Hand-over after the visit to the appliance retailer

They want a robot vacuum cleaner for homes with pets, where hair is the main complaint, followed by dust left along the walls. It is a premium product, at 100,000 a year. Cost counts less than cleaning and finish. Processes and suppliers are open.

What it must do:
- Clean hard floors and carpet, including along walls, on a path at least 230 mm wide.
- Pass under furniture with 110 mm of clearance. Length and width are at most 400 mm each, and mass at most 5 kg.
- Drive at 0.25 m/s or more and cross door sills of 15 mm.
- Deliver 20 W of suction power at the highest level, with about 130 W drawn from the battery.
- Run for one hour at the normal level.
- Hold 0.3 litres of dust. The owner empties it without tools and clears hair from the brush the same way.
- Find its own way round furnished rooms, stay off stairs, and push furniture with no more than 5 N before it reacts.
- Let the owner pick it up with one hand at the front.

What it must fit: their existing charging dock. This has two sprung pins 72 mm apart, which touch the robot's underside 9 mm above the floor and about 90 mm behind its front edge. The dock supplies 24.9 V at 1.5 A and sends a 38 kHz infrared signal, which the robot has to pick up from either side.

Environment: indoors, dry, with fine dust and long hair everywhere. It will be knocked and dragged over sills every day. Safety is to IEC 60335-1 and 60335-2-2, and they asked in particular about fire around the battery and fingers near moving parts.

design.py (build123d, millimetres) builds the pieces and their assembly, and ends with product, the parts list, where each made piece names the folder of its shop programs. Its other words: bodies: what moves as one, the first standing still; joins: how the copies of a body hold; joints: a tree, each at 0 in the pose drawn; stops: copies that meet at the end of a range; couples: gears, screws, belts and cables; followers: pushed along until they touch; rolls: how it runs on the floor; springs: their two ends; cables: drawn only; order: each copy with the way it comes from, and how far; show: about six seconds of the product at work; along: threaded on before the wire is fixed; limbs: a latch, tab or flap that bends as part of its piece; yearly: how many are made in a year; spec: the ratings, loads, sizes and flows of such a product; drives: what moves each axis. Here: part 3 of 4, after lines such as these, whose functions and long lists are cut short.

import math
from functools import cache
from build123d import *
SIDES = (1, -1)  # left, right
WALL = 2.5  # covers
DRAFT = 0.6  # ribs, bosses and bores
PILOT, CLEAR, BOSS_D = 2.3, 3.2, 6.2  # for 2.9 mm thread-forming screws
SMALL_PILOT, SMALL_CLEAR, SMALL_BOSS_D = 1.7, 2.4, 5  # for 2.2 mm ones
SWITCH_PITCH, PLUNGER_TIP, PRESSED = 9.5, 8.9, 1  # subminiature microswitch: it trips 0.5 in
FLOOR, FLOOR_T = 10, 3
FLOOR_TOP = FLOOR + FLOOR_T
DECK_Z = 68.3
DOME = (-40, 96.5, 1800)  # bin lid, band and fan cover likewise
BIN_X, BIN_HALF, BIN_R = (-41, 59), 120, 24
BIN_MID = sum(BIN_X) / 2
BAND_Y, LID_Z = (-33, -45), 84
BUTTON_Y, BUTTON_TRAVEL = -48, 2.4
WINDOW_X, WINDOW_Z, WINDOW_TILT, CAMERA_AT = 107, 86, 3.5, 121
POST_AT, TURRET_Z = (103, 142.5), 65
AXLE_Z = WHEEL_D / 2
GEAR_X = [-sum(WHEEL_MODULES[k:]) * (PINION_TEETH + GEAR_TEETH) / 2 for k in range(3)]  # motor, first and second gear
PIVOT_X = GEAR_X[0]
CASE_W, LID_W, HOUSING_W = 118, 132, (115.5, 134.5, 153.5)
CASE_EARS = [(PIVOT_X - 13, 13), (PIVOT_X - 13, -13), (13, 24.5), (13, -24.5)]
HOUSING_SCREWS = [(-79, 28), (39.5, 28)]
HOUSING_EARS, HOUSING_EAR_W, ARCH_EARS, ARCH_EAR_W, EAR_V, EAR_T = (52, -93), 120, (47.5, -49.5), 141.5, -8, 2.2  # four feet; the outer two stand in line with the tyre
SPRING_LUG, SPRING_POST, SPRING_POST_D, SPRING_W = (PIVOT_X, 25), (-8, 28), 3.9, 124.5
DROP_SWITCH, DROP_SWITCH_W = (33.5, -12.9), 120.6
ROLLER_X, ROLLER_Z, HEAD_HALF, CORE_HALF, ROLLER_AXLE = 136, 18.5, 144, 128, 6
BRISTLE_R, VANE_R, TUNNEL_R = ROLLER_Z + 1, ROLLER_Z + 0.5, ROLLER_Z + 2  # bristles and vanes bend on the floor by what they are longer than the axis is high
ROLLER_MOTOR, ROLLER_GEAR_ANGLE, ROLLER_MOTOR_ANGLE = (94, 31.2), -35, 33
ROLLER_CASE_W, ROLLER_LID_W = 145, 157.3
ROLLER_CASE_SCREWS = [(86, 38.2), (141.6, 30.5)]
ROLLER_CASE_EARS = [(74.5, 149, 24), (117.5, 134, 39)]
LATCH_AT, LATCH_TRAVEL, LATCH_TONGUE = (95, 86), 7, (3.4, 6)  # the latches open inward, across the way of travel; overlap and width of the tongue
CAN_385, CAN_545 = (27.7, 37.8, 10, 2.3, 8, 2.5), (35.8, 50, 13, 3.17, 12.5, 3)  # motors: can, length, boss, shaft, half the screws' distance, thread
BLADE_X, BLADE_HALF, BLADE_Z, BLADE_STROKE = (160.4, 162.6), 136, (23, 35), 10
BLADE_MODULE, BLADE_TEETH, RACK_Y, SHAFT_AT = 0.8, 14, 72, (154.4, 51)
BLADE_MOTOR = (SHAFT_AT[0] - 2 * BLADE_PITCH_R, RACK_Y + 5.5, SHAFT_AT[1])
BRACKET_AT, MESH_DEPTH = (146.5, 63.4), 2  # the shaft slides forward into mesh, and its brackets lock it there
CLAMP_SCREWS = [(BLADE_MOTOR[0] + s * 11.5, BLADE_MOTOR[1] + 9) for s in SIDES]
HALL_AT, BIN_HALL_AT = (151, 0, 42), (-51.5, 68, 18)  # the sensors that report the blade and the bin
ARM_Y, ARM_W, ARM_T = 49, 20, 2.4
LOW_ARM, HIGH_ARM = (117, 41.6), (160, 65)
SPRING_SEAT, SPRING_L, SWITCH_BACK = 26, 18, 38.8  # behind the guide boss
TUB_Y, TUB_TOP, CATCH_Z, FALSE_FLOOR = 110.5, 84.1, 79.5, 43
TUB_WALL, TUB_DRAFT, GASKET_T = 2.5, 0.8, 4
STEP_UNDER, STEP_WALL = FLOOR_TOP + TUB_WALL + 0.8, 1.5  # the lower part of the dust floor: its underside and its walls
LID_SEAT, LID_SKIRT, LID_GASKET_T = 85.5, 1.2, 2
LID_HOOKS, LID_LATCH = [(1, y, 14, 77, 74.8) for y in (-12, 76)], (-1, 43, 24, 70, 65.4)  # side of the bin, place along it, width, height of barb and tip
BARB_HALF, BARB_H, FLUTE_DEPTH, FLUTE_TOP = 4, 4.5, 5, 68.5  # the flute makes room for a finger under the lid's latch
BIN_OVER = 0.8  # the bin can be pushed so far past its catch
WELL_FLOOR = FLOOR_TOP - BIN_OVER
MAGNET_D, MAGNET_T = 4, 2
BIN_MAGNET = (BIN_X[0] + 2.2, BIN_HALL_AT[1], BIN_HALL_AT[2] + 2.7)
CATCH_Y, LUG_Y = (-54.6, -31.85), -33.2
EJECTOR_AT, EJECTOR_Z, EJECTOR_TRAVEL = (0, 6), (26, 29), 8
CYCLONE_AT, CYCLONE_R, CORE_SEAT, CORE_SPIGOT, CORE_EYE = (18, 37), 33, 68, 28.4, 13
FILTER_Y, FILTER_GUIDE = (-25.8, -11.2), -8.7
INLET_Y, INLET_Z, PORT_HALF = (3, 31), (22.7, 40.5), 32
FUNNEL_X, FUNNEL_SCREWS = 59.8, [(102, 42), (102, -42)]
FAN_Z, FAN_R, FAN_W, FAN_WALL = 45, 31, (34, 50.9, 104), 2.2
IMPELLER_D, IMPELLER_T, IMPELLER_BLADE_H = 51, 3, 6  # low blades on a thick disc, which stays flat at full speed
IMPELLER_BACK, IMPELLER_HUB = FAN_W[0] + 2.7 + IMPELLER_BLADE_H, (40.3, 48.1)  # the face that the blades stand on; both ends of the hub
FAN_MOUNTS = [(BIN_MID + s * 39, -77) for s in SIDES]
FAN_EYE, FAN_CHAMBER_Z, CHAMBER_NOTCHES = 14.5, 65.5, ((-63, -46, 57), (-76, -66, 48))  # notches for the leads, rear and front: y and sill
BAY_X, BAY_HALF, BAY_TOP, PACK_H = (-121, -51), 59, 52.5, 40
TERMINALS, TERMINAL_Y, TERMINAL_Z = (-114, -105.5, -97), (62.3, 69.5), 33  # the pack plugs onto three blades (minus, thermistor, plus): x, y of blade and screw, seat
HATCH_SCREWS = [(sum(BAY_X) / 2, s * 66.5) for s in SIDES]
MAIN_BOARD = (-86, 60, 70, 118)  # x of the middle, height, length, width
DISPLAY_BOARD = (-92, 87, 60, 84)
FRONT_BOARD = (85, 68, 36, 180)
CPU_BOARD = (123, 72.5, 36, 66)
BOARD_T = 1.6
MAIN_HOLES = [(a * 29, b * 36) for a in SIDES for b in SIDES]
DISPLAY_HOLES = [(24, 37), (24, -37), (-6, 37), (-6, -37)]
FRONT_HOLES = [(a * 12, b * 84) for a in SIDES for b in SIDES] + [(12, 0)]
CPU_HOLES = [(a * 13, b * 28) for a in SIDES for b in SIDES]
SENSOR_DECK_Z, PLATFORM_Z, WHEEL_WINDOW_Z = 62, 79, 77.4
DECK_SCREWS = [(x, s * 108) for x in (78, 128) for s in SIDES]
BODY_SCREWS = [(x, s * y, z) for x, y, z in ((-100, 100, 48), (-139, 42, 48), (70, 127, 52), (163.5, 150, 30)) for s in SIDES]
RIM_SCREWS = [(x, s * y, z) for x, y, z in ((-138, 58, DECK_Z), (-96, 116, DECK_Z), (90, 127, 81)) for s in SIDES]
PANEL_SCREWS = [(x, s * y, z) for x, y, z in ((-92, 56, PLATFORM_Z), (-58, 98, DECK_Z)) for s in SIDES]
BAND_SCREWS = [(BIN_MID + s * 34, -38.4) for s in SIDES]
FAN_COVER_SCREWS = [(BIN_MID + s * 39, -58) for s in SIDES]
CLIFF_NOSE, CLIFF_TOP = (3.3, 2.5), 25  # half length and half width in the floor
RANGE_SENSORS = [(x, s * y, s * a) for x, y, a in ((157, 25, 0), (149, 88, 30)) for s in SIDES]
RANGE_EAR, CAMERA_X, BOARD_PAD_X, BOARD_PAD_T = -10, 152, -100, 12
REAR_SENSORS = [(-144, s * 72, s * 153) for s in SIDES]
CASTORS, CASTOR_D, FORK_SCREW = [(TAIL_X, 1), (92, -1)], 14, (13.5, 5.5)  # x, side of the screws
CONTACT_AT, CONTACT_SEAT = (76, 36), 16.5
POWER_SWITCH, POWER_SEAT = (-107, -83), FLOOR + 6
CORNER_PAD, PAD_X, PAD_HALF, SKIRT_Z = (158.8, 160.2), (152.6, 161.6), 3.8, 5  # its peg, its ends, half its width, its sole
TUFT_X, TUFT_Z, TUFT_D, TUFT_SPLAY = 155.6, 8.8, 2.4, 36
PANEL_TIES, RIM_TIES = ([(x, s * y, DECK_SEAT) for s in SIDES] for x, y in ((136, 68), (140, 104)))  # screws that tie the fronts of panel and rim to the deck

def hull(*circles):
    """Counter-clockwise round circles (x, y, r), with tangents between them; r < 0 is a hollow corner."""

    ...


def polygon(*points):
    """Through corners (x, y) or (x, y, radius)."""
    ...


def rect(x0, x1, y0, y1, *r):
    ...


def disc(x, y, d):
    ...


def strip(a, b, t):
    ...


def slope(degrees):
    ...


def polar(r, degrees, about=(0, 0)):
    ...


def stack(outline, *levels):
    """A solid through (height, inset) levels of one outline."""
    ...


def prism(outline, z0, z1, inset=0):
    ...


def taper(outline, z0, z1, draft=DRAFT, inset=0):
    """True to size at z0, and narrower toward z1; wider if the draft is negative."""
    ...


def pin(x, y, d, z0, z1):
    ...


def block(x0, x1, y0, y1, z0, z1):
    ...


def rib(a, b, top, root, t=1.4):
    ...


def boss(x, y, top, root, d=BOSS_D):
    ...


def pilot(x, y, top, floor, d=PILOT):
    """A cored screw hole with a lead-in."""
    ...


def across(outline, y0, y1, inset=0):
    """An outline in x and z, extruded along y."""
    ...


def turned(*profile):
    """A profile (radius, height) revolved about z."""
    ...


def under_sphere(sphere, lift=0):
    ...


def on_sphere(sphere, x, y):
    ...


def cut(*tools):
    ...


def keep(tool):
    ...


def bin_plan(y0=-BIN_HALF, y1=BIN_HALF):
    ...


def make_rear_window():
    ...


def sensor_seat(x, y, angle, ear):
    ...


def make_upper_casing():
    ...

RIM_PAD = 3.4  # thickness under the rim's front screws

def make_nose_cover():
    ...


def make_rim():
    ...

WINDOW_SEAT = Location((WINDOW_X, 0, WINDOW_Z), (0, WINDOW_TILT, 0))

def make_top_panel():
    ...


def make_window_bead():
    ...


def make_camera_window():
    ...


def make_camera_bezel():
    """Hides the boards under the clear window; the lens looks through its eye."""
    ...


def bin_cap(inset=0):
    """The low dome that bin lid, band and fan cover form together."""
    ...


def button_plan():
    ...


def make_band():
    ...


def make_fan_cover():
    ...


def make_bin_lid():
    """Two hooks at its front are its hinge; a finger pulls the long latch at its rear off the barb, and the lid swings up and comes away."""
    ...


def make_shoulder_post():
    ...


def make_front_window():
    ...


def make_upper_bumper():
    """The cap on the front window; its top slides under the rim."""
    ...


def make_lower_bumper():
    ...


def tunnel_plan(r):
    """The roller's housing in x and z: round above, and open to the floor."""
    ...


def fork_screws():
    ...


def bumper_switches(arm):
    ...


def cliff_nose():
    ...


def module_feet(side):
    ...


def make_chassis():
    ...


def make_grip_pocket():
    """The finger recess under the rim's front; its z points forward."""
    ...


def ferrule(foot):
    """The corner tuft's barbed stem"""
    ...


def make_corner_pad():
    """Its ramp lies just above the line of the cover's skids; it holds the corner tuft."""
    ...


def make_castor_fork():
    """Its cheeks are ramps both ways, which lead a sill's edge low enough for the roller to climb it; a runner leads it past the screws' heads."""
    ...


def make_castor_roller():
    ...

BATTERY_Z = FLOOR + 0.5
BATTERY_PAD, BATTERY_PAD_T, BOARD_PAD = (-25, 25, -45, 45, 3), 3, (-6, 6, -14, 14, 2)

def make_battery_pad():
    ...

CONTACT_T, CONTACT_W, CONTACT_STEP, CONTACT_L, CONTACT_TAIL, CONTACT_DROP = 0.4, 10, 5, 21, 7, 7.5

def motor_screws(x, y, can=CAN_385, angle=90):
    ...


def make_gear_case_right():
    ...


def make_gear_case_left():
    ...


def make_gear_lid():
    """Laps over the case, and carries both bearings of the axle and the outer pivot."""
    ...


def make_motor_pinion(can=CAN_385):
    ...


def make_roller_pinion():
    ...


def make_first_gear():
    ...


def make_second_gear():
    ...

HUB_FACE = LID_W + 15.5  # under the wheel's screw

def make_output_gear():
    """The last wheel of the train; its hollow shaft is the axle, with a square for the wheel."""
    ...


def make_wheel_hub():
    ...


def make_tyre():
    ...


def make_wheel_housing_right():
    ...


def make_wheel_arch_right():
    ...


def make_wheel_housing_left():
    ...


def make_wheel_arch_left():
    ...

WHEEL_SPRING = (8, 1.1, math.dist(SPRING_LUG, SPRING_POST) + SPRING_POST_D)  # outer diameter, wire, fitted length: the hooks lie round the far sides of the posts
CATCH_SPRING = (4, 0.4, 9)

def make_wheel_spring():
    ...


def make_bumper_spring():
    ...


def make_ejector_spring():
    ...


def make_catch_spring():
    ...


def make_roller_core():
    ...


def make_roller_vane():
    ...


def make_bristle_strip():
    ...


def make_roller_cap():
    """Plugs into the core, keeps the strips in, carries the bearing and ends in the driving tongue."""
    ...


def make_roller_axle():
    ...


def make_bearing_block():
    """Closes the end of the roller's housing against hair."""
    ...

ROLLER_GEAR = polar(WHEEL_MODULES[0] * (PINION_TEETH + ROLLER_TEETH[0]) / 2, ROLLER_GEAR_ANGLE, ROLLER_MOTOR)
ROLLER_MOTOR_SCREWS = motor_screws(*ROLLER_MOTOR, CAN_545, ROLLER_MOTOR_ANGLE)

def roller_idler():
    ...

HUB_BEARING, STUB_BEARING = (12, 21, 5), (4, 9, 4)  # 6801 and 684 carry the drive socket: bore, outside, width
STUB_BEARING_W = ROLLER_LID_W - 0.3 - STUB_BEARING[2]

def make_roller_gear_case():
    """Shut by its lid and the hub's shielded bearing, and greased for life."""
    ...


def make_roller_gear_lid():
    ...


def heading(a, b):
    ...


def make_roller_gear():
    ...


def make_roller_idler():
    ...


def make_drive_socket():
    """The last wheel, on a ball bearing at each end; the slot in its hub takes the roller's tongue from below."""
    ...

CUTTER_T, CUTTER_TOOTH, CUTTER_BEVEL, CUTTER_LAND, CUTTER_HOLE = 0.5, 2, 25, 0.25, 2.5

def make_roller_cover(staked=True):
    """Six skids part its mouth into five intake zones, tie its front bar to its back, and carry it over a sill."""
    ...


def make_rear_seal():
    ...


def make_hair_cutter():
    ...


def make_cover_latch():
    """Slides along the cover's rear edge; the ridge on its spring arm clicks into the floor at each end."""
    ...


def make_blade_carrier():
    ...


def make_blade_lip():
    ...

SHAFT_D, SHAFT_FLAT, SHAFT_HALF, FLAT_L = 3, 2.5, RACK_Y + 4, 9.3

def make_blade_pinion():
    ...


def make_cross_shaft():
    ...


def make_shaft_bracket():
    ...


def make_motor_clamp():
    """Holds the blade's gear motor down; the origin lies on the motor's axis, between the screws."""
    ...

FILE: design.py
def duct(grow=0):
    """From the roller's housing to the bin; the core draws out forward."""
    (y0, y1), (z0, z1) = INLET_Y, INLET_Z
    sections = [(FUNNEL_X - 1, y0, y1, z0, z1), (66, y0 - 0.1, y1 + 0.1, z0 - 0.09, z1 + 0.08), (106, -PORT_HALF, PORT_HALF - 0.4, 22.25, 40.95), (150, -PORT_HALF - 0.45, PORT_HALF + 0.05, 21.85, 41.35)]
    return Solid.make_loft([Plane.YZ * rect(a - grow, b + grow, c - grow, d + grow, 2 + grow)(0, x) for x, a, b, c, d in sections], ruled=True)


FUNNEL_PARTING = 31


def make_funnel():
    y0, y1 = INLET_Y
    plan = polygon((FUNNEL_X, y0 - 6), (FUNNEL_X + 2.2, y0 - 6), (FUNNEL_X + 2.2, y0 - 2.3), (65, y0 - 2.3), (105, -PORT_HALF - 2.4), (ROLLER_X, -PORT_HALF - 2.6), (ROLLER_X, PORT_HALF + 2.3), (FUNNEL_X + 2.2, y1 + 2.3), (FUNNEL_X + 2.2, y1 + 6), (FUNNEL_X, y1 + 6))
    with BuildPart() as funnel:
        add(stack(plan, (20, 0.12), (FUNNEL_PARTING, 0), (43.3, 0.13)))
        add([prism(hull((x, y, 4), (x, y * 0.62, 6)), FUNNEL_PARTING - 1, FUNNEL_PARTING + 1) for x, y in FUNNEL_SCREWS])
        cut(duct(), across(tunnel_plan(TUNNEL_R + WALL + 0.05), -50, 50), *[pin(x, y, CLEAR, 28, 34) for x, y in FUNNEL_SCREWS])
    return funnel.part


INLET_GASKET, FAN_GASKET = (INLET_Y[0] - 5, INLET_Y[1] + 5, INLET_Z[0] - 4, INLET_Z[1] + 4, 3), (46, 34)


def make_inlet_gasket():
    with BuildPart() as gasket:
        add(prism(rect(*INLET_GASKET), 0, GASKET_T))
        cut(prism(rect(*INLET_Y, *INLET_Z, 2), -1, GASKET_T + 1))
    return gasket.part


def make_fan_gasket():
    with BuildPart() as gasket:
        add(pin(0, 0, FAN_GASKET[0], 0, GASKET_T))
        cut(pin(0, 0, FAN_GASKET[1], -1, GASKET_T + 1))
    return gasket.part


def tub(inset=0):
    """The bin's body: below the lid it steps in, to clear the left wheel; a flute runs down from the lid's latch."""
    _, y, width, *_ = LID_LATCH
    face = BIN_X[0] + 1.5 + FLUTE_DEPTH
    with BuildPart() as body:
        add(taper(bin_plan(BAND_Y[0]), TUB_TOP + inset, FLOOR_TOP + inset, TUB_DRAFT, 1.27 + inset * (1 - slope(TUB_DRAFT))))
        keep(taper(polygon((-60, -50), (80, -50), (80, TUB_Y), (-60, TUB_Y)), 77 + inset, 0, TUB_DRAFT, inset) + block(-60, 80, -50, 130, 76 + inset, 100))
        cut(taper(polygon((face - 12, y - width / 2 - 6), (face, y - width / 2 + 3, 4), (face, y + width / 2 - 3, 4), (face - 12, y + width / 2 + 6)), FLUTE_TOP + inset, 0, -TUB_DRAFT, -inset))
    return body.part


def tub_inlet():
    return Plane.YZ * taper(rect(*INLET_Y, *INLET_Z, 2), BIN_X[1] - 6, BIN_X[1] + 15, -1)


def tub_outlet():
    return Plane.XZ * taper(disc(BIN_MID, FAN_Z, FAN_GASKET[1]), 25, 50, -1)


def ejector_dome(wall):
    """The ejector pushes on its shoulder, and its post stands inside."""
    foot, shoulder, top = FLOOR_TOP - 1 + 2 * (wall > 0), EJECTOR_Z[1], EJECTOR_Z[1] + EJECTOR_TRAVEL + BIN_OVER + 2.8
    return taper(disc(*EJECTOR_AT, 16.4 + 2 * wall), shoulder + wall, foot, -1) + taper(disc(*EJECTOR_AT, 10.4 + 2 * wall), top + wall, shoulder, -1)


def tub_barb(way, y, z):
    """A catch with a ramp above it, for a window in the lid's hooks and latch."""
    x = lambda inset: BIN_MID + way * (BIN_X[1] - BIN_MID - inset)
    return across(polygon((x(2.5), z), (x(0.35), z), (x(0.4), z + 0.8), (x(1.5), z + BARB_H), (x(2.5), z + BARB_H)), y - 5, y + 5) & taper(rect(-60, 80, y - BARB_HALF, y + BARB_HALF), z, 90)


def magnet_groove(wall):
    """Runs up the tub's rear wall; the magnet that tells the robot of its bin is glued in at the top."""
    x, y, z = BIN_MAGNET
    return taper(rect(x - 3, x + MAGNET_T, y - MAGNET_D / 2 - 0.03, y + MAGNET_D / 2 + 0.03), z + MAGNET_D / 2 + wall, FLOOR_TOP - 1 + 2 * (wall > 0), -DRAFT, -wall)


def tub_lug():
    """The catch rides over its ramp, and lies on its top."""
    top = CATCH_Z
    return Plane.YZ * prism(polygon((-31, top), (LUG_Y, top), (LUG_Y, top - 0.8), (-31, top - 5)), BIN_MID - 6, BIN_MID + 6)


def make_bin_tub():
    (cx, cy), root = CYCLONE_AT, FLOOR_TOP + 1.5
    with BuildPart() as pocket:  # walls in the inlet under the cyclone
        add(taper(disc(cx, cy, 29), FALSE_FLOOR, root, -0.5) - taper(disc(cx, cy, 26), FALSE_FLOOR + 1, root - 1, 0.5) & taper(rect(cx - 0.7, 60, 0, cy + 0.7), FALSE_FLOOR, root, -0.5))
        add([rib(a, b, FALSE_FLOOR, root) for a, b in (((cx + 13.5, cy), (57, cy)), ((cx, cy - 13.5), (cx, 0)), ((cx - 0.7, 0), (57, 0)), ((-40, 0), (-31, 0)))] + [rib((x, 80), (x, 100), STEP_UNDER, root) for x in (-20, 38)])  # the last two carry the dust floor's step
        add([rib((BIN_MID + s * 26, BAND_Y[0]), (BIN_MID + s * 26, FILTER_Y[0] - 0.8), 78, root, 1.3) for s in SIDES])  # the filter leans on these
        add([rib((BIN_MID + s * 50, FILTER_GUIDE), (BIN_MID + s * 43, FILTER_GUIDE), 78, root) for s in SIDES] + [ejector_dome(2), magnet_groove(1.8)])  # and is wedged by these, which also stop the cyclone
        keep(tub(1))
    with BuildPart() as body:
        add(tub())
        cut(tub(TUB_WALL))
        cut(taper(rect(-60, 80, -50, INLET_Y[1] + 12), FLOOR_TOP + 6, FLOOR_TOP - 1, -DRAFT) - stack(rect(-70, BIN_X[1], BAND_Y[0], 130), (FLOOR_TOP - 1.5, 4.75), (FLOOR_TOP + 7.5, -0.95)))  # leads in past the gaskets
        add([*pocket.solids(), tub_lug(), *[tub_barb(way, y, z) for way, y, _, z, _ in [*LID_HOOKS, LID_LATCH]]])
        cut(tub_inlet(), tub_outlet(), ejector_dome(0), magnet_groove(0))
    return body.part


def lid_gasket_corners(inset):
    (x0, x1), y0, r = BIN_X, BAND_Y[0], max(2.5 - inset, 0.5)
    return [(x0 + inset, y0 + inset, r), (x1 - inset, y0 + inset, r), (x1 - inset, BIN_HALF - inset, BIN_R - inset), (x0 + inset, BIN_HALF - inset, BIN_R - inset)]


LID_GASKET = (1.3, 3.7)  # insets of its edges


def make_lid_gasket():
    with BuildPart() as gasket:
        add(prism(polygon(*lid_gasket_corners(LID_GASKET[0])), 0, LID_GASKET_T))
        cut(prism(polygon(*lid_gasket_corners(LID_GASKET[1])), -1, LID_GASKET_T + 1))
    return gasket.part


def make_bin_ejector():
    with BuildPart() as ring:  # lifts the bin into a hand's reach when the catch lets go
        add(turned((3.5, 0), (7.5, 0), (7.2, EJECTOR_Z[1] - EJECTOR_Z[0]), (3.5, EJECTOR_Z[1] - EJECTOR_Z[0])))
    return ring.part


def ramp(lift):
    """All below the ramp that lifts the air into the cyclone."""
    return Pos(*CYCLONE_AT, 0) * Rot(0, 0, 45) * across(polygon((-24, 30), (26, 30), (26, 65 + lift), (14, 65 + lift), (-24, FALSE_FLOOR + lift)), -60, 0)


def ramp_sector(inset):
    cx, cy = CYCLONE_AT
    return taper(polygon((cx + 2, cy - 2), (cx + 2, cy - 50), (cx + 50, cy - 50), (cx + 50, cy - 2)), FALSE_FLOOR - 1, 72, DRAFT, inset) & taper(disc(cx, cy, 2 * CYCLONE_R + 1.2), FALSE_FLOOR - 1, 72, DRAFT, inset) - taper(disc(cx, cy, 28.8), FALSE_FLOOR - 2, 73, -DRAFT, -inset)


def dust_step(wall=0):
    """The lower part of the dust floor, to the left of the cyclone and behind it; the air to the filter passes it on the right."""
    (cx, cy), top, foot = CYCLONE_AT, FALSE_FLOOR + 1 + 2 * (wall > 0), STEP_UNDER + wall
    plan = polygon((-60, cy + 2), (cx, cy + 2), (80, cy + 24), (80, 130), (-60, 130))
    room = taper(plan, top, foot, DRAFT, wall) - taper(disc(cx, cy, 2 * (CYCLONE_R + 1 + wall)), top + 1, foot - 1, -DRAFT)
    return tub(TUB_WALL + 0.3 + wall) & room - magnet_groove(2.1 + wall)


SPIDER_Z, CORE_UNDER = CORE_SEAT + 2.8, CORE_EYE - 1.8


def make_cyclone():
    (cx, cy), z = CYCLONE_AT, FALSE_FLOOR
    with BuildPart() as cyclone:
        add([tub(TUB_WALL + 0.1) & block(-60, 80, -7.5, 130, z, z + 2), taper(rect(-60, 80, -7.5, -4.9), z, 100, 0.5) & taper(bin_plan(), 100, z - 1, TUB_DRAFT, TUB_WALL + 1.15) & bin_cap(WALL + 0.25).fuse(block(-60, 80, -20, 20, z - 1, LID_Z))])
        add([taper(disc(cx, cy, 2 * CYCLONE_R + 4.6), z + 1, 77) - taper(disc(cx, cy, 2 * CYCLONE_R), z, 78, -DRAFT), taper(disc(cx, cy, 30.5), z + 1, CORE_SEAT), pin(cx, cy, CORE_SPIGOT - 0.4, CORE_SEAT, SPIDER_Z)])
        add(ramp_sector(-1.4) & ramp(2.2) & block(-60, 80, -20, cy - 2.4, z, 80))
        add(dust_step())
        cut(taper(disc(cx, cy, 25.6), z - 1, CORE_SEAT + 5), ramp_sector(0) & ramp(0), dust_step(STEP_WALL))
        add([taper(disc(cx, cy, BOSS_D + 0.2), SPIDER_Z, end) for end in (SPIDER_Z - 5, CORE_SEAT + CORE_UNDER)] + [rib(CYCLONE_AT, polar(13.4, 90 + 120 * k, CYCLONE_AT), SPIDER_Z - 5, SPIDER_Z) for k in range(3)])  # the post for the core's screw
        cut(pilot(cx, cy, CORE_SEAT + CORE_UNDER, SPIDER_Z - 3))
    return cyclone.part


def make_cyclone_core():
    with BuildPart() as core:
        add(turned((CORE_SPIGOT / 2, 0), (17, 0), (16.6, 13.4, 2), (6, 15), (5, CORE_EYE), (CLEAR / 2, CORE_EYE), (CLEAR / 2, CORE_UNDER), (6.2, CORE_UNDER), (7, 12.9), (14, 11.6, 0.5), (CORE_SPIGOT / 2, 2.9)))
        cut(*[Rot(0, 0, 20 * k) * taper(polygon((8.5, -0.6), (19, -1.5), (19, 1.5), (8.5, 0.6)), 4.5, 16, -DRAFT) for k in range(18)])  # the grille
    return core.part


FOAM_T, FOAM_INSET, FELT_T, FELT_INSET = 8, 1.2, 2, 1.8  # the foam is cut 0.8 a side over its frame, the fine filter behind it 0.3


def filter_corners(inset=0, r=1):
    """In x and z: it follows the draft of the tub's walls."""
    foot, top, z0, z1 = TUB_WALL + 2.45 + inset, TUB_WALL + 1.5 + inset, FLOOR_TOP + TUB_WALL + inset, 82 - inset
    return [(BIN_X[0] + foot, z0, r), (BIN_X[1] - foot, z0, r), (BIN_X[1] - top, z1, r), (BIN_X[0] + top, z1, r)]


def filter_plan():
    return polygon(*filter_corners())


def make_filter_frame():
    """A tray whose only way out is the hole in its back, sealed to the tub's outlet."""
    w0, w1 = -FILTER_Y[1], -FILTER_Y[0]
    with BuildPart() as frame:
        add(taper(filter_plan(), w1, w0 - 2))
        add(taper(rect(BIN_MID - 10, BIN_MID + 10, 80.5, on_sphere(DOME, BIN_MID + 10, FILTER_Y[0]) - WALL - 0.6, 2), w1, w1 - 1.8))  # pull tab: the lid holds the filter down by it
        cut(taper(filter_plan(), w0 - 2.01, w1 - 1.6, DRAFT, 2), pin(BIN_MID, FAN_Z, FAN_GASKET[1], w1 - 3, w1 + 1))
        cut(Plane.ZY * prism(polygon((0, 0), (-FILTER_GUIDE + 0.75 + 78 * slope(DRAFT), 0), (-FILTER_GUIDE + 0.75 - 22 * slope(DRAFT), 100), (0, 100)), -80, 80))  # follows the tub's guides
        cut(*[taper(rect(BIN_MID + s * 30 - 12, BIN_MID + s * 30 + 12, 78, 84), w0 + FOAM_T / 2, 0, -1) for s in SIDES])  # finger notches, where the foam shows
        add([rib(polar(FAN_GASKET[1] / 2 + 1, a, (BIN_MID, FAN_Z)), polar(r, a, (BIN_MID, FAN_Z)), w0 + FOAM_T + FELT_T, w1 - 1, 1.2) for a, r in ((0, 40), (35, 46), (70, 33), (110, 33), (145, 46), (180, 40), (210, 44), (245, 26), (295, 26), (330, 44))])  # keep the filters off the back
    return frame.part


def make_filter_foam():
    with BuildPart() as foam:
        add(prism(polygon(*filter_corners(FOAM_INSET, 2)), 0, FOAM_T))
    return foam.part


def make_fine_filter():
    with BuildPart() as felt:  # needled polyester, which stops the fine dust that passes the foam
        add(prism(polygon(*filter_corners(FELT_INSET, 2)), 0, FELT_T))
    return felt.part


BUTTON_FLANGE = on_sphere(DOME, BIN_MID + 12, BUTTON_Y - 12) - WALL - 0.02  # stops under the band


def make_bin_button():
    m, y, top = BIN_MID, BUTTON_Y, BUTTON_FLANGE
    with BuildPart() as button:
        add(taper(button_plan(), top - 3.2, 100, 1) & under_sphere(DOME, -0.2))
        add(prism(rect(m - 12, m + 12, y - 12, y + 12, 2), top - 1.6, top))
        cut(taper(button_plan(), top - 4, 100, 1, 1.7) & under_sphere(DOME, -2.1))
        for s in SIDES:  # guide pins, whose shoulders end the stroke
            add([boss(m + s * 13, y, CATCH_Z + BUTTON_TRAVEL, 93.6, 4), pin(m + s * 13, y, 3, CATCH_Z - 0.9, CATCH_Z + BUTTON_TRAVEL)])
        add(Plane.YZ * prism(polygon((y + 0.5, CATCH_Z + 2.6), (y + 3.5, CATCH_Z + 2.6), (y + 3.6, 93.6), (y - 2.5, 93.6), (y - 2.4, CATCH_Z + 5.5)), m - 3, m + 3) & taper(rect(m - 1.3, m + 1.3, y - 9, y + 9), CATCH_Z + 2, 94, -DRAFT))  # wedge
    return button.part


def make_bin_catch():
    """Slides over the tub's lug; the button's wedge draws it back."""
    m, y, z, (tail, tip) = BIN_MID, BUTTON_Y, CATCH_Z, CATCH_Y
    side = polygon((tail, z), (tip, z), (tip - 0.05, z + 2.6), (tip - 1, z + 4), (tail, z + 4))
    with BuildPart() as catch:
        add(Plane.YZ * prism(side, m - 6, m + 6) & taper(rect(m - 6, m + 6, tail, tip), z, z + 5, DRAFT, 0.01))
        add(block(m - 1.1, m + 1.1, tail - 5.5, tail + 1, z + 0.9, z + 3.1))  # the spring sits on it
        cut(Plane.YZ * prism(polygon((y + 3.1, z - 0.01), (y + 6.5, z - 0.01), (y + 6.6, z + 4.1), (y - 1, z + 4.1)), m - 3, m + 3), taper(rect(m - 4, m + 4, -40, -36.4, 1), z + 5, z + 1.6))
    return catch.part


FAN_SCREWS = [polar(FAN_R + 3.4, 45 + 90 * k) for k in range(4)]
FAN_MOTOR_SCREWS = [polar(12.5, 90 + 120 * k) for k in range(3)]


def make_fan_shroud():
    w0, w1, _ = FAN_W
    with BuildPart() as shroud:
        add([turned((FAN_EYE, w0), (FAN_R - 0.2, w0, 3), (FAN_R, w1), (FAN_R - 2.1, w1), (FAN_R - 2.3, w0 + 2.1, 1), (FAN_EYE, w0 + 2.1))])
        add([pin(0, 0, 7, w0, w0 + 2.1), pin(0, 0, 19.2, w0, w0 + 2.1) - pin(0, 0, 16.8, w0 - 1, w0 + 3), *[prism(strip(polar(3, a), polar(FAN_EYE + 1, a), 1.2), w0, w0 + 2.1) for a in range(0, 360, 45)]])  # finger guard: no gap is wider than 5
        add([prism(hull((x, y, 2.8), (x * 0.92, y * 0.92, 3.2)), w1 - 2, w1) - pin(0, 0, 2 * FAN_R - 2, w0, w1 + 1) for x, y in FAN_SCREWS])
        cut(*[pin(x, y, SMALL_CLEAR, w1 - 3, w1 + 1) for x, y in FAN_SCREWS])
    return shroud.part


def make_fan_housing():
    _, w1, w2 = FAN_W
    with BuildPart() as housing:
        add([taper(disc(0, 0, 2 * FAN_R), w1, w2, 0.8), *[taper(disc(x, y, SMALL_BOSS_D), w1, w1 + 9) for x, y in FAN_SCREWS], *[taper(strip((x, y), (x * 0.87, y * 0.87), 1.6), w1, w1 + 8.5) for x, y in FAN_SCREWS]])
        for x, y in FAN_MOUNTS:  # fins for the rubber mounts
            u = x - BIN_MID
            add(taper(rect(*sorted((u * 0.77, u * 1.135)), -1.1, 1.1), w1, -y + 5, 0.5))
        cut(taper(disc(0, 0, 2 * FAN_R - 5.8), w1 + FAN_WALL, w2 + 1, -0.7), pin(0, 0, 13.1, w1 - 1, w1 + 3), *[pin(x, y, 2.8, w1 - 1, w1 + 3) for x, y in FAN_MOTOR_SCREWS], *[pilot(x, y, w1, w1 + 7.5, SMALL_PILOT) for x, y in FAN_SCREWS])
        cut(*[prism(polygon(polar(21.5, a), polar(28, a + 6), polar(28, a + 18), polar(28, a + 30), polar(21.5, a + 24), polar(21.5, a + 12)), w1 - 1, w1 + 3) for a in range(0, 360, 30)])  # diffuser
        cut(*[Plane.XZ * prism(hull((x - BIN_MID, -y, 3), (x - BIN_MID, -y + 9, 3.1)), -2, 2) for x, y in FAN_MOUNTS])
    return housing.part

def make_impeller():
    back, (nose, tail) = IMPELLER_BACK, IMPELLER_HUB
    with BuildPart() as impeller:
        add([pin(0, 0, IMPELLER_D, back, back + IMPELLER_T), taper(disc(0, 0, 8), back + 0.5, nose, 6), taper(disc(0, 0, 9), back + IMPELLER_T - 0.5, tail, 3)])
        for k in range(9):  # blades, swept back
            spine = [polar(11 + 13.6 * f, 40 * k + 62 * f) for f in (0, 0.5, 1)]
            flank = lambda inset=0, z=0: Edge.make_three_point_arc(*[(*p, z) for p in spine]).offset_2d(0.55 - inset, closed=True)
            add(taper(flank, back - IMPELLER_BLADE_H, back + 0.5, -2))
        cut(pin(0, 0, 3.96, nose - 1, tail + 1))
    return impeller.part


# Circuit boards, bare
def bare_board(size, holes, d):
    length, width = size[2:]
    with BuildPart() as board:
        add(prism(rect(-length / 2, length / 2, -width / 2, width / 2, 3), 0, BOARD_T))
        cut(*[pin(x, y, d, -1, 3) for x, y in holes])
    return board.part


def make_main_board():
    return bare_board(MAIN_BOARD, MAIN_HOLES, CLEAR)


def make_display_board():
    return bare_board(DISPLAY_BOARD, DISPLAY_HOLES, CLEAR)


def make_front_board():
    return bare_board(FRONT_BOARD, FRONT_HOLES, SMALL_CLEAR)


def make_computing_board():
    return bare_board(CPU_BOARD, CPU_HOLES, SMALL_CLEAR)


# Bought parts
def pan_screw(d, length, head, height, point):
    with BuildPart() as screw:
        add(turned((0, -length), (d / 2 - point[0], -length), (d / 2, point[1] - length), (d / 2, 0), (head / 2, 0), (head / 2, height * 0.55), (head * 0.32, height), (0, height)))
        cut(*[Rot(0, 0, a) * block(-head * 0.26, head * 0.26, -d * 0.11, d * 0.11, height * 0.45, height + 1) for a in (0, 90)])
    return screw.part


def make_screw(length=9.5):
    return pan_screw(2.9, length, 5.5, 2.4, (1.15, 2.3))


def make_small_screw(length=6.5):
    return pan_screw(2.2, length, 4.2, 1.8, (0.9, 1.75))


def make_motor_screw():
    return pan_screw(2.5, 5, 5, 2.1, (0.3, 0.3))


def make_flange_screw():
    with BuildPart() as screw:
        add([make_screw(6.5), pin(0, 0, 9, 0, 0.8)])
    return screw.part


def make_roller_motor_screw():
    return pan_screw(3, 5, 5.6, 2.4, (0.3, 0.3))


def ring(outer, inner, z0, z1):
    with BuildPart() as part:
        add(pin(0, 0, outer, z0, z1))
        cut(pin(0, 0, inner, z0 - 1, z1 + 1))
    return part.part


def make_wave_washer():
    return ring(12, 6.4, 0, 0.5)  # as fitted


def make_dowel(length):
    with BuildPart() as dowel:
        add(stack(disc(0, 0, 3), (0, 0.3), (0.3, 0), (length - 0.3, 0), (length, 0.3)))
    return dowel.part


def make_magnet():
    with BuildPart() as magnet:
        add(pin(0, 0, MAGNET_D, 0, MAGNET_T))
    return magnet.part


def make_can_motor(can=CAN_385, encoder=False):
    d, length, boss_d, shaft, _, thread = can
    with BuildPart() as motor:
        add([turned((0, 0), (d / 2, 0, 0.9), (d / 2, 5.5 - length), (d / 2 - 0.5, 5.5 - length), (d / 2 - 0.5, -length), (0, -length)), pin(0, 0, boss_d, 0, 2), pin(0, 0, boss_d, -length - 2.5, -length)])
        add([block(-1.4, 1.4, s * d / 3 - 0.2, s * d / 3 + 0.2, -length - 5, -length) for s in SIDES])  # terminals
        if encoder:  # its board with two Hall sensors and a socket, and the magnet disc
            add([pin(0, 0, d - 1, -length - 3.7, -length - 2.5), pin(0, 0, 13, -length - 7.5, -length - 3.7), block(-12, -8, -6, 6, -length - 8, -length - 3.7)])
        cut(pin(0, 0, shaft + 0.04, -3, 3), *[pin(x, y, thread, -4, 1) for x, y in motor_screws(0, 0, can)])
    return motor.part


def make_motor_shaft(can=CAN_385):
    with BuildPart() as shaft:
        add(stack(disc(0, 0, can[3]), (-2.9, 0), (11.8, 0), (12, 0.2)))
    return shaft.part


def make_blade_motor():
    with BuildPart() as motor:  # size N20
        add([block(-6, 6, -5, 5, -9, 0), pin(0, 0, 12, -24, -9) & block(-7, 7, -5, 5, -25, 0), pin(0, 0, 4, 0, 0.8), pin(0, 0, 5, -25, -24), *[block(s * 4 - 0.2, s * 4 + 0.2, -0.9, 0.9, -27, -24) for s in SIDES]])
        cut(pin(0, 0, SHAFT_D + 0.06, -4.6, 2))
    return motor.part


def make_blade_motor_shaft():
    with BuildPart() as shaft:
        add(pin(0, 0, SHAFT_D, -4.5, 10))
        cut(block(-2, 2, SHAFT_FLAT - SHAFT_D / 2, 2, 1, 11))
    return shaft.part


def make_fan_motor():
    with BuildPart() as motor:
        add(turned((0, -2), (6.5, -2), (6.5, 0), (22, 0, 1), (22, 44), (20, 44), (20, 46), (22, 46), (22, 47.6), (8, 47.6), (8, 51), (0, 51)))
        cut(pin(0, 0, 4.06, -3, 8), *[pin(x, y, 2.5, -1, 4) for x, y in FAN_MOTOR_SCREWS])
    return motor.part


def make_fan_shaft():
    with BuildPart() as shaft:
        add(stack(disc(0, 0, 4), (-13, 0.3), (-12.7, 0), (7.9, 0)))
    return shaft.part


def make_grommet():
    with BuildPart() as grommet:
        add(turned((1.5, -3), (4.6, -3), (4.6, -0.9), (3, -0.9), (3, 0.9), (4.6, 0.9), (4.6, 3), (1.5, 3)))
    return grommet.part


SWITCH_TAGS = (-8, 0.8, 8)  # common, open contact, closed contact


def make_microswitch():
    with BuildPart() as switch:  # subminiature, 20 x 10 x 6.4; its plunger points to +y
        add([prism(rect(-9.9, 9.9, -2.9, 7.3, 0.4), 0, 6.4), *[block(x - 0.25, x + 0.25, -9.3, -2.9, 1.6, 4.8) for x in SWITCH_TAGS]])
        cut(*[pin(s * SWITCH_PITCH / 2, 0, 2.35, -1, 7) for s in SIDES], Plane.XZ * pin(-2.5, 3.2, 2.1, -8, -5))
    return switch.part


def make_switch_plunger():
    with BuildPart() as plunger:
        add(Plane.XZ * stack(disc(-2.5, 3.2, 2), (-PLUNGER_TIP, 0.3), (0.3 - PLUNGER_TIP, 0), (-6.1, 0)))
    return plunger.part


def make_power_switch():
    with BuildPart() as housing:  # rocker switch 21 x 15, for a cut-out of 19.2 x 13
        add([prism(rect(-10.5, 10.5, -7.5, 7.5, 1), 0, 2), block(-9.45, 9.45, -6.35, 6.35, -12.5, 0), *[block(x - 0.4, x + 0.4, -2.4, 2.4, -20, -12.5) for x in (0, 7)]])
        add([across(polygon((s * 9.4, -FLOOR_T + 0.3), (s * 10.15, -FLOOR_T - 0.3), (s * 9.4, -8)), -2.9, 2.9) for s in SIDES])  # snap wedges
        cut(block(-8.45, 8.45, -5.65, 5.65, -4.6, 3), Plane.XZ * pin(0, 1, 1.3, -6.1, 6.1))
    return housing.part


def make_power_rocker():
    with BuildPart() as rocker:
        add([Plane.XZ * Pos(0, 1) * Rot(0, 0, 10) * (pin(0, 0, 16.4, -5.5, 5.5) & prism(polygon((0, 1.3), (9, 2.9), (9, -2), (-9, -2), (-9, 2.9)), -6, 6)), Plane.XZ * pin(0, 1, 1.2, -6.05, 6.05)])
    return rocker.part


def make_battery():
    blades, y, top = [x - sum(BAY_X) / 2 for x in TERMINALS], TERMINAL_Y[0], TERMINAL_Z - 2.5 - BATTERY_Z
    with BuildPart() as pack:  # two layers of six 18650 cells in a 1.2 mm case, with their protection board at the blades' end
        add([prism(rect(-34.3, 34.3, -58, 58, 3), 0, PACK_H), prism(rect(blades[0] - 4.8, blades[-1] + 4.8, 55, y + 2.9, 1), 0, top)])
        cut(*[block(x - 3.3, x + 3.3, y - 0.4, y + 0.4, top - 8, top + 1) for x in blades])  # receptacles for 6.3 x 0.8 blades
    return pack.part


def make_battery_terminal():
    y = TERMINAL_Y[0] - TERMINAL_Y[1]
    with BuildPart() as terminal:  # angled 6.3 x 0.8 quick-connect tab
        add(Plane.YZ * prism(polygon((4, 0), (4, 0.8), (y - 0.4, 0.8, 1), (y - 0.4, -9.5), (y + 0.4, -9.5), (y + 0.4, 0)), -3.15, 3.15))
        cut(pin(0, 0, CLEAR, -1, 2))
    return terminal.part


def make_key_pad():
    with BuildPart() as pad:  # carries a touch key up to the panel
        add(pin(0, 0, 8, 0, 5.5))
    return pad.part


def with_ear(body, ear, z):
    """A sensor's case with a lug behind it for one small screw."""
    with BuildPart() as sensor:
        add([*body, prism(hull((ear, 0, 2.8), (ear / 3, 0, 2.8)), z, z + 1.5)])
        cut(pin(ear, 0, SMALL_CLEAR, z - 1, z + 2))
    return sensor.part


def make_cliff_sensor():
    width = CLIFF_NOSE[1]
    with BuildPart() as sensor:  # its nose snaps through the floor
        add([prism(rect(-5.5, 5.5, -3.5, 3.5, 1), FLOOR_TOP, CLIFF_TOP), prism(cliff_nose(), FLOOR - 1.4, FLOOR_TOP)])
        add([Plane.YZ * prism(polygon((0, FLOOR), (s * (width + 0.5), FLOOR), (s * width, FLOOR - 1.4), (0, FLOOR - 1.4)), -1.5, 1.5) for s in SIDES])
    return sensor.part


def make_corner_tuft():
    lean = Pos(0, 0, SKIRT_Z - 0.4) * Rot(0, 118, 0)
    with BuildPart() as tuft:
        add([ferrule(SKIRT_Z - 1.4), lean * stack(disc(0, 0, 1.4), (0, 0), (7.4, -0.4))])
    return tuft.part


def make_range_sensor():
    return with_ear([block(-6, 3, -13, 13, 0, 12), *[Plane.YZ * pin(s * 7.5, 6.5, 9, 3, 6.5) for s in SIDES]], RANGE_EAR, 6)


def make_rear_sensor():
    return with_ear([block(-3, 3, -6, 6, -6, 0), Plane.YZ * pin(0, -3, 4, 3, 5)], -7, -1.5)


def make_hall_sensor():
    with BuildPart() as sensor:
        add([block(-3, 8.4, -5, 5, 0, 1.2), block(6.4, 8.4, -2, 2, 1.2, 4.2)])
        cut(pin(0, 0, SMALL_CLEAR, -1, 2))
    return sensor.part


def make_front_camera():
    with BuildPart() as camera:
        add([block(-3, 5, -9.5, 9.5, 0, 1.5), block(3, 8, -6, 6, 0, 11), Plane.YZ * pin(0, 5.5, 9, 8, 14)])
        cut(*[pin(0, s * 6.5, SMALL_CLEAR, -1, 2) for s in SIDES])
    return camera.part


def make_ceiling_camera():
    with BuildPart() as camera:
        add([block(-7, 7, -7, 7, 0, 3.5), turned((0, 3.5), (6, 3.5), (6, 7.5), (4.5, 8), (3, 7.4), (0, 8))])
    return camera.part


def make_ir_receiver():
    with BuildPart() as receiver:
        add(turned((0, 0), (2.95, 0), (2.95, 2.8), (2.7, 2.8), (2.7, 13.5), (2.2, 17.5), (2.1, 25), (0, 25)))
    return receiver.part


# Frames
UP, DOWN = Rot(0, 0, 0), Rot(180, 0, 0)  # where a screw's head points
SIDE_NAMES = {1: "left", -1: "right"}


def outward(side, x, w, z):
    """A frame whose z points out of that side, w from the middle."""
    return Pos(x, side * w, z) * Rot(-side * 90, 0, 0)


def in_module(side, u=0, v=0, w=0):
    return outward(side, u, w, AXLE_Z + v)


def spring_frame(a, b, length):
    way = (Vector(b) - Vector(a)).normalized()
    return Location(Plane((Vector(a) + Vector(b) - way * length) / 2, z_dir=way))


def wheel_spring_ends(side):
    """Inside the hooks."""
    ends = [polar(SPRING_POST_D / 2, heading(other, post), post) for post, other in ((SPRING_LUG, SPRING_POST), (SPRING_POST, SPRING_LUG))]
    return [(u, side * SPRING_W, AXLE_Z + v) for u, v in ends]


def bumper_spring_ends(arm, side):
    return [(arm[0] - SPRING_SEAT + d, side * ARM_Y, arm[1] + ARM_T / 2) for d in (0, SPRING_L)]


CATCH_SPRING_ENDS = [(BIN_MID, -63.6 + d, CATCH_Z + 2) for d in (0, CATCH_SPRING[2])]
SWITCHES = bumper_switches(LOW_ARM) + bumper_switches(HIGH_ARM)
EJECTOR_SPRING_ENDS = [(*EJECTOR_AT, z) for z in (WELL_FLOOR, EJECTOR_Z[0])]
SWITCH_FRAMES = [Pos(*p) * Rot(0, 0, 90) for p in SWITCHES] + [Pos(DROP_SWITCH[0], s * (DROP_SWITCH_W + 3.2) + 3.2, AXLE_Z + DROP_SWITCH[1]) * Rot(90, 0, 0) for s in SIDES]
ROLLER = outward(-1, ROLLER_X, 0, ROLLER_Z)
ROLLER_ENDS = [ROLLER * Rot(0, 180, 0), ROLLER]
FAN = outward(-1, BIN_MID, 0, FAN_Z)
FAN_MOTOR = FAN * Pos(0, 0, FAN_W[1] + FAN_WALL)
ACROSS = outward(-1, 0, 0, 0)
MOTOR_FRAMES = [in_module(s, PIVOT_X, 0, CASE_W) for s in SIDES] + [outward(-1, ROLLER_MOTOR[0], ROLLER_CASE_W, ROLLER_MOTOR[1]) * Rot(0, 0, ROLLER_MOTOR_ANGLE - 90)]
BLADE_DRIVE = Pos(*BLADE_MOTOR) * Rot(90, 0, 0)
BLADE_ROTOR = BLADE_DRIVE * Rot(0, 0, 180 / BLADE_TEETH)
POWER = Pos(*POWER_SWITCH, POWER_SEAT) * DOWN
CEILING_CAMERA = (CAMERA_AT, 0, CPU_BOARD[1] + BOARD_T)
BATTERY = (sum(BAY_X) / 2, 0, BATTERY_Z)

# Screws by what they fasten: each list gives the frames of their heads. Those in the motors have a patch of thread-lock.
LONG_SCREWS = {"fan": [Pos(x, y, FAN_Z + 3) for x, y in FAN_MOUNTS]}
SCREWS = {
    "body": [Pos(x, y, z - 2) * DOWN for x, y, z in BODY_SCREWS],
    "rim": [Pos(x, y, z - (RIM_PAD if x > 0 else WALL)) * DOWN for x, y, z in RIM_SCREWS] + [Pos(x, y, z - WALL) * DOWN for x, y, z in RIM_TIES],
    "panel": [Pos(x, y, z - WALL) * DOWN for x, y, z in PANEL_SCREWS + PANEL_TIES],
    "cyclone": [Pos(*CYCLONE_AT, CORE_SEAT + CORE_EYE)],
    "band": [Pos(x, y, CATCH_Z - 2) * DOWN for x, y in BAND_SCREWS + FAN_COVER_SCREWS],
    "deck": [Pos(x, y, SENSOR_DECK_Z - WALL) * DOWN for x, y in DECK_SCREWS],
    "hatch": [Pos(x, y, FLOOR - 2) * DOWN for x, y in HATCH_SCREWS],
    "forks": [Pos(x, y, FLOOR - 2) * DOWN for x, y in fork_screws()],
    "funnel": [Pos(x, y, FUNNEL_PARTING + 1) for x, y in FUNNEL_SCREWS],
    "roller drive": [Pos(x, -w, z + 2.2) for x, w, z in ROLLER_CASE_EARS],
    "clamp": [Pos(x, y, SHAFT_AT[1] + 1) for x, y in CLAMP_SCREWS],
    "brackets": [Pos(BRACKET_AT[0], s * BRACKET_AT[1], SHAFT_AT[1] + 2) for s in SIDES],
    **{f"{SIDE_NAMES[s]} feet": [Pos(x, y, z + EAR_T) for x, y, z in module_feet(s)] for s in SIDES},
    **{f"{SIDE_NAMES[s]} arch": [in_module(s, u, v, HOUSING_W[1] + 2) for u, v in HOUSING_SCREWS] for s in SIDES},
}
SHORT_SCREWS = {
    "main board": [Pos(MAIN_BOARD[0] + x, y, MAIN_BOARD[1] + BOARD_T) for x, y in MAIN_HOLES],
    "display": [Pos(DISPLAY_BOARD[0] + x, y, DISPLAY_BOARD[1] + BOARD_T) for x, y in DISPLAY_HOLES],
    "terminals": [Pos(x, TERMINAL_Y[1], TERMINAL_Z + 0.8) for x in TERMINALS],
}
SMALL_SCREWS = {
    **{f"{SIDE_NAMES[s]} lid": [in_module(s, u, v, LID_W - 2) for u, v in CASE_EARS] for s in SIDES},
    "roller lid": [outward(-1, x, ROLLER_LID_W + 1.7, z) for x, z in ROLLER_CASE_SCREWS],
    "shroud": [FAN * Pos(x, y, FAN_W[1] - 2) * DOWN for x, y in FAN_SCREWS],
    "contacts": [Pos(CONTACT_AT[0], s * CONTACT_AT[1], CONTACT_SEAT + CONTACT_T) for s in SIDES],
    "hall": [Pos(x, y, z + 1.2) for x, y, z in (HALL_AT, BIN_HALL_AT)],
    "front boards": [Pos(board[0] + x, y, board[1] + BOARD_T) for board, holes in ((FRONT_BOARD, FRONT_HOLES), (CPU_BOARD, CPU_HOLES)) for x, y in holes],
    "front sensors": [Pos(*sensor_seat(*place, RANGE_EAR), SENSOR_DECK_Z + 7.5) for place in RANGE_SENSORS] + [Pos(CAMERA_X, s * 6.5, SENSOR_DECK_Z + 8.5) for s in SIDES],
    "rear sensors": [Pos(*sensor_seat(*place, -7), DECK_Z - WALL - 1.5) * DOWN for place in REAR_SENSORS],
}
SWITCH_SCREWS = [Pos(x, y + SWITCH_PITCH / 2, z + 6.4) for x, y, z in SWITCHES] + [in_module(s, DROP_SWITCH[0] - SWITCH_PITCH / 2, DROP_SWITCH[1], DROP_SWITCH_W + 6.4) for s in SIDES]
FLANGE_SCREWS = {
    "wheels": [in_module(s, 0, 0, HUB_FACE) for s in SIDES],
    "lower bumper": [Pos(LOW_ARM[0], s * ARM_Y, LOW_ARM[1] + ARM_T + 0.2) for s in SIDES],
    "upper bumper": [Pos(HIGH_ARM[0], s * ARM_Y, HIGH_ARM[1] + ARM_T + 0.2) for s in SIDES],
    "latches": [Pos(LATCH_AT[0], s * LATCH_AT[1], FLOOR_TOP + 0.6) for s in SIDES],
    "ejector": [Pos(*EJECTOR_AT, EJECTOR_Z[1] + EJECTOR_TRAVEL)],
}
MOTOR_SCREWS = {
    **{name: [frame * Pos(x, y, 2) for x, y in motor_screws(0, 0)] for name, frame in zip(("left motor", "right motor"), MOTOR_FRAMES)},
    "fan motor": [FAN * Pos(x, y, FAN_W[1]) * DOWN for x, y in FAN_MOTOR_SCREWS],
}
ROLLER_SCREWS = {"roller motor": [outward(-1, x, ROLLER_CASE_W + 2, z) for x, z in ROLLER_MOTOR_SCREWS]}
SCREW_KINDS = {"Screw": SCREWS, "Long screw": LONG_SCREWS, "Short screw": SHORT_SCREWS, "Small screw": SMALL_SCREWS, "Flange screw": FLANGE_SCREWS, "Motor screw": MOTOR_SCREWS, "Roller motor screw": ROLLER_SCREWS}


def frames(groups):
    return [frame for group in groups.values() for frame in group]


def screws(use):
    """The names of the copies that fasten that."""
    for kind, groups in SCREW_KINDS.items():
        uses = [name for name, group in groups.items() for _ in group]
        if use in uses:
            return [f"{kind}-{k + 1}" for k, name in enumerate(uses) if name == use]


def copies(piece, frames):
    return [frame * piece for frame in frames]


if __name__ == "__main__":
    assembly = Compound(children=[
        make_chassis(),  # Chassis-1
        make_upper_casing(),  # Upper casing-1
        make_nose_cover(),  # Nose cover-1
        make_rear_window(),  # Rear window-1
        make_rim(),  # Rim-1
        make_top_panel(),  # Top panel-1
        Location(Plane.YZ) * make_grip_pocket(),  # Grip pocket-1
        WINDOW_SEAT * make_window_bead(),  # Window bead-1
        WINDOW_SEAT * make_camera_window(),  # Camera window-1
        WINDOW_SEAT * make_camera_bezel(),  # Camera bezel-1
        make_band(),  # Band-1
        make_fan_cover(),  # Fan cover-1
        make_bin_button(),  # Bin button-1
        make_bin_catch(),  # Bin catch-1
        spring_frame(*CATCH_SPRING_ENDS, CATCH_SPRING[2]) * make_catch_spring(),  # Catch spring-1
        *copies(make_shoulder_post(), [Pos(POST_AT[0], s * POST_AT[1], TURRET_Z) for s in SIDES]),  # Shoulder post
        *copies(make_ir_receiver(), [Pos(POST_AT[0], s * POST_AT[1], TURRET_Z - WALL) for s in SIDES]),  # Infrared receiver
        make_front_window(),  # Front window-1
        make_upper_bumper(),  # Upper bumper-1
        make_lower_bumper(),  # Lower bumper-1
        *copies(make_bumper_spring(), [spring_frame(*bumper_spring_ends(arm, s), SPRING_L) for arm in (LOW_ARM, HIGH_ARM) for s in SIDES]),  # Bumper spring
        *copies(make_microswitch(), SWITCH_FRAMES),  # Microswitch
        *copies(make_switch_plunger(), [frame * Pos(0, -PRESSED * (k < len(SWITCHES)), 0) for k, frame in enumerate(SWITCH_FRAMES)]),  # Switch plunger
        *copies(make_corner_pad(), [Pos(CORNER_PAD[0], s * CORNER_PAD[1], FLOOR) for s in SIDES]),  # Corner pad
        *copies(make_corner_tuft(), [Pos(TUFT_X, s * CORNER_PAD[1], 0) * Rot(0, 0, s * TUFT_SPLAY) for s in SIDES]),  # Corner tuft
        *copies(make_castor_fork(), [Pos(x, 0, FLOOR) * Rot(0, 0, 90 - 90 * way) for x, way in CASTORS]),  # Support fork
        *copies(make_castor_roller(), [outward(-1, x, 0, CASTOR_D / 2) for x, _ in CASTORS]),  # Support roller
        *copies(make_dowel(16), [in_module(s, x, 0, CASE_W) for s in SIDES for x in GEAR_X[1:]]),  # Pin
        *copies(make_dowel(16), [outward(-1, x, -8, CASTOR_D / 2) for x, _ in CASTORS]),  # Grooved pin
        in_module(-1) * make_gear_case_left(),  # Left gear case-1
        in_module(-1) * make_gear_case_right(),  # Right gear case-1
        in_module(-1) * make_wheel_housing_left(),  # Left wheel housing-1
        in_module(-1) * make_wheel_housing_right(),  # Right wheel housing-1
        in_module(-1) * make_wheel_arch_left(),  # Left wheel arch-1
        in_module(-1) * make_wheel_arch_right(),  # Right wheel arch-1
        *copies(make_gear_lid(), [in_module(s) for s in SIDES]),  # Gear lid
        *copies(make_can_motor(encoder=True), MOTOR_FRAMES[:2]),  # Wheel motor
        *copies(make_motor_shaft(), MOTOR_FRAMES[:2]),  # Wheel motor shaft
        *copies(make_motor_pinion(), [frame * Pos(0, 0, 2.4) for frame in MOTOR_FRAMES[:2]]),  # Motor pinion
        *copies(make_first_gear(), [in_module(s, GEAR_X[1], 0, CASE_W + 2.5) for s in SIDES]),  # First gear
        *copies(make_second_gear(), [in_module(s, GEAR_X[2], 0, CASE_W + 2.5) for s in SIDES]),  # Second gear
        *copies(make_output_gear(), [in_module(s) for s in SIDES]),  # Output gear
        *copies(ring(19, 13.1, 0, 5), [in_module(s, 0, 0, LID_W) for s in SIDES]),  # Gear bearing outer
        *copies(ring(12.9, 10, 0, 5), [in_module(s, 0, 0, LID_W) for s in SIDES]),  # Gear bearing inner
        *copies(ring(16, 10.8, 0, 5), [in_module(s, 0, 0, LID_W + 6.5) for s in SIDES]),  # Wheel bearing outer
        *copies(ring(10.6, 8, 0, 5), [in_module(s, 0, 0, LID_W + 6.5) for s in SIDES]),  # Wheel bearing inner
        *copies(make_wheel_hub(), [in_module(s) for s in SIDES]),  # Wheel hub
        *copies(make_tyre(), [in_module(s) for s in SIDES]),  # Tyre
        *copies(make_wheel_spring(), [spring_frame(*wheel_spring_ends(s), WHEEL_SPRING[2]) for s in SIDES]),  # Wheel spring
        ROLLER * make_roller_core(),  # Roller core-1
        ROLLER * make_roller_axle(),  # Roller axle-1
        *copies(make_roller_vane(), [ROLLER * Rot(0, 0, 120 * k) for k in range(3)]),  # Roller vane
        *copies(make_bristle_strip(), [ROLLER * Rot(0, 0, 120 * k + 60) for k in range(3)]),  # Bristle strip
        *copies(make_roller_cap(), ROLLER_ENDS),  # Roller cap
        *copies(make_bearing_block(), ROLLER_ENDS),  # Bearing block
        *copies(ring(13, 8.4, 0, 5), [end * Pos(0, 0, CORE_HALF + 3) for end in ROLLER_ENDS]),  # Roller bearing outer
        *copies(ring(8.2, 6, 0, 5), [end * Pos(0, 0, CORE_HALF + 3) for end in ROLLER_ENDS]),  # Roller bearing inner
        ACROSS * make_roller_gear_case(),  # Roller gear case-1
        ACROSS * make_roller_gear_lid(),  # Roller gear lid-1
        MOTOR_FRAMES[2] * make_can_motor(CAN_545),  # Roller motor-1
        MOTOR_FRAMES[2] * make_motor_shaft(CAN_545),  # Roller motor shaft-1
        MOTOR_FRAMES[2] * Pos(0, 0, 2.4) * make_roller_pinion(),  # Roller pinion-1
        ACROSS * Pos(*ROLLER_GEAR, ROLLER_CASE_W + 2.4) * make_roller_gear(),  # Roller gear-1
        ACROSS * Pos(*roller_idler(), ROLLER_LID_W - 4.6) * make_roller_idler(),  # Roller idler-1
        ROLLER * make_drive_socket(),  # Drive socket-1
        ROLLER * Pos(0, 0, ROLLER_CASE_W) * ring(HUB_BEARING[1], 15.1, 0, HUB_BEARING[2]),  # Hub bearing outer-1
        ROLLER * Pos(0, 0, ROLLER_CASE_W) * ring(14.9, HUB_BEARING[0], 0, HUB_BEARING[2]),  # Hub bearing inner-1
        ROLLER * Pos(0, 0, STUB_BEARING_W) * ring(STUB_BEARING[1], 5.8, 0, STUB_BEARING[2]),  # Stub bearing outer-1
        ROLLER * Pos(0, 0, STUB_BEARING_W) * ring(5.6, STUB_BEARING[0], 0, STUB_BEARING[2]),  # Stub bearing inner-1
        *copies(make_dowel(14), [ACROSS * Pos(x, z, ROLLER_CASE_W) for x, z in (ROLLER_GEAR, roller_idler())]),  # Short pin
        make_roller_cover(),  # Roller cover-1
        ACROSS * make_rear_seal(),  # Rear seal-1
        Pos(0, 0, FLOOR - CUTTER_T) * make_hair_cutter(),  # Hair cutter-1
        *copies(make_cover_latch(), [Pos(LATCH_AT[0], s * LATCH_AT[1], FLOOR) for s in SIDES]),  # Cover latch
        *copies(make_wave_washer(), [Pos(LATCH_AT[0], s * LATCH_AT[1], FLOOR_TOP) for s in SIDES]),  # Wave washer
        make_blade_carrier(),  # Blade carrier-1
        Location(Plane.YZ.offset(BLADE_X[1])) * make_blade_lip(),  # Blade lip-1
        *copies(make_magnet(), [Pos(*at) * Location(Plane.YZ) for at in ((BLADE_X[0], 0, HALL_AT[2] + 1.5), BIN_MAGNET)]),  # Magnet
        outward(-1, SHAFT_AT[0], 0, SHAFT_AT[1]) * make_cross_shaft(),  # Cross shaft-1
        *copies(make_blade_pinion(), [outward(-1, SHAFT_AT[0], -s * RACK_Y, SHAFT_AT[1]) * Rot(0, 90 - 90 * s, 0) for s in SIDES] + [BLADE_ROTOR * Pos(0, 0, BLADE_MOTOR[1] - RACK_Y)]),  # Blade pinion
        *copies(make_shaft_bracket(), [Pos(BRACKET_AT[0], s * BRACKET_AT[1], SHAFT_AT[1]) for s in SIDES]),  # Shaft bracket
        BLADE_DRIVE * make_blade_motor(),  # Blade motor-1
        BLADE_ROTOR * make_blade_motor_shaft(),  # Blade motor shaft-1
        Pos(BLADE_MOTOR[0], CLAMP_SCREWS[0][1], BLADE_MOTOR[2]) * make_motor_clamp(),  # Motor clamp-1
        *copies(make_hall_sensor(), [Pos(*HALL_AT), Pos(*BIN_HALL_AT)]),  # Hall sensor
        make_funnel(),  # Funnel-1
        Location(Plane.YZ.offset(FUNNEL_X - GASKET_T)) * make_inlet_gasket(),  # Inlet gasket-1
        make_bin_tub(),  # Bin tub-1
        make_bin_lid(),  # Bin lid-1
        Pos(0, 0, LID_SEAT - LID_GASKET_T) * make_lid_gasket(),  # Lid gasket-1
        Pos(*EJECTOR_AT, EJECTOR_Z[0]) * make_bin_ejector(),  # Bin ejector-1
        Pos(*EJECTOR_AT, WELL_FLOOR) * make_ejector_spring(),  # Ejector spring-1
        make_cyclone(),  # Cyclone-1
        Pos(*CYCLONE_AT, CORE_SEAT) * make_cyclone_core(),  # Cyclone core-1
        ACROSS * make_filter_frame(),  # Filter frame-1
        ACROSS * Pos(0, 0, -FILTER_Y[1]) * make_filter_foam(),  # Filter foam-1
        ACROSS * Pos(0, 0, FOAM_T - FILTER_Y[1]) * make_fine_filter(),  # Fine filter-1
        *copies(make_fan_gasket(), [FAN * Pos(0, 0, w) for w in (FAN_W[0] - GASKET_T, -FILTER_Y[0])]),  # Fan gasket
        FAN * make_fan_shroud(),  # Fan shroud-1
        FAN * make_fan_housing(),  # Fan housing-1
        FAN * make_impeller(),  # Impeller-1
        FAN_MOTOR * make_fan_motor(),  # Fan motor-1
        FAN_MOTOR * make_fan_shaft(),  # Fan shaft-1
        *copies(make_grommet(), [Pos(x, y, FAN_Z) for x, y in FAN_MOUNTS]),  # Fan mount
        Pos(*BATTERY) * make_battery(),  # Battery-1
        Pos(BATTERY[0], 0, BAY_TOP - BATTERY_PAD_T) * make_battery_pad(),  # Battery pad-1
        *copies(make_battery_terminal(), [Pos(x, TERMINAL_Y[1], TERMINAL_Z) for x in TERMINALS]),  # Battery terminal
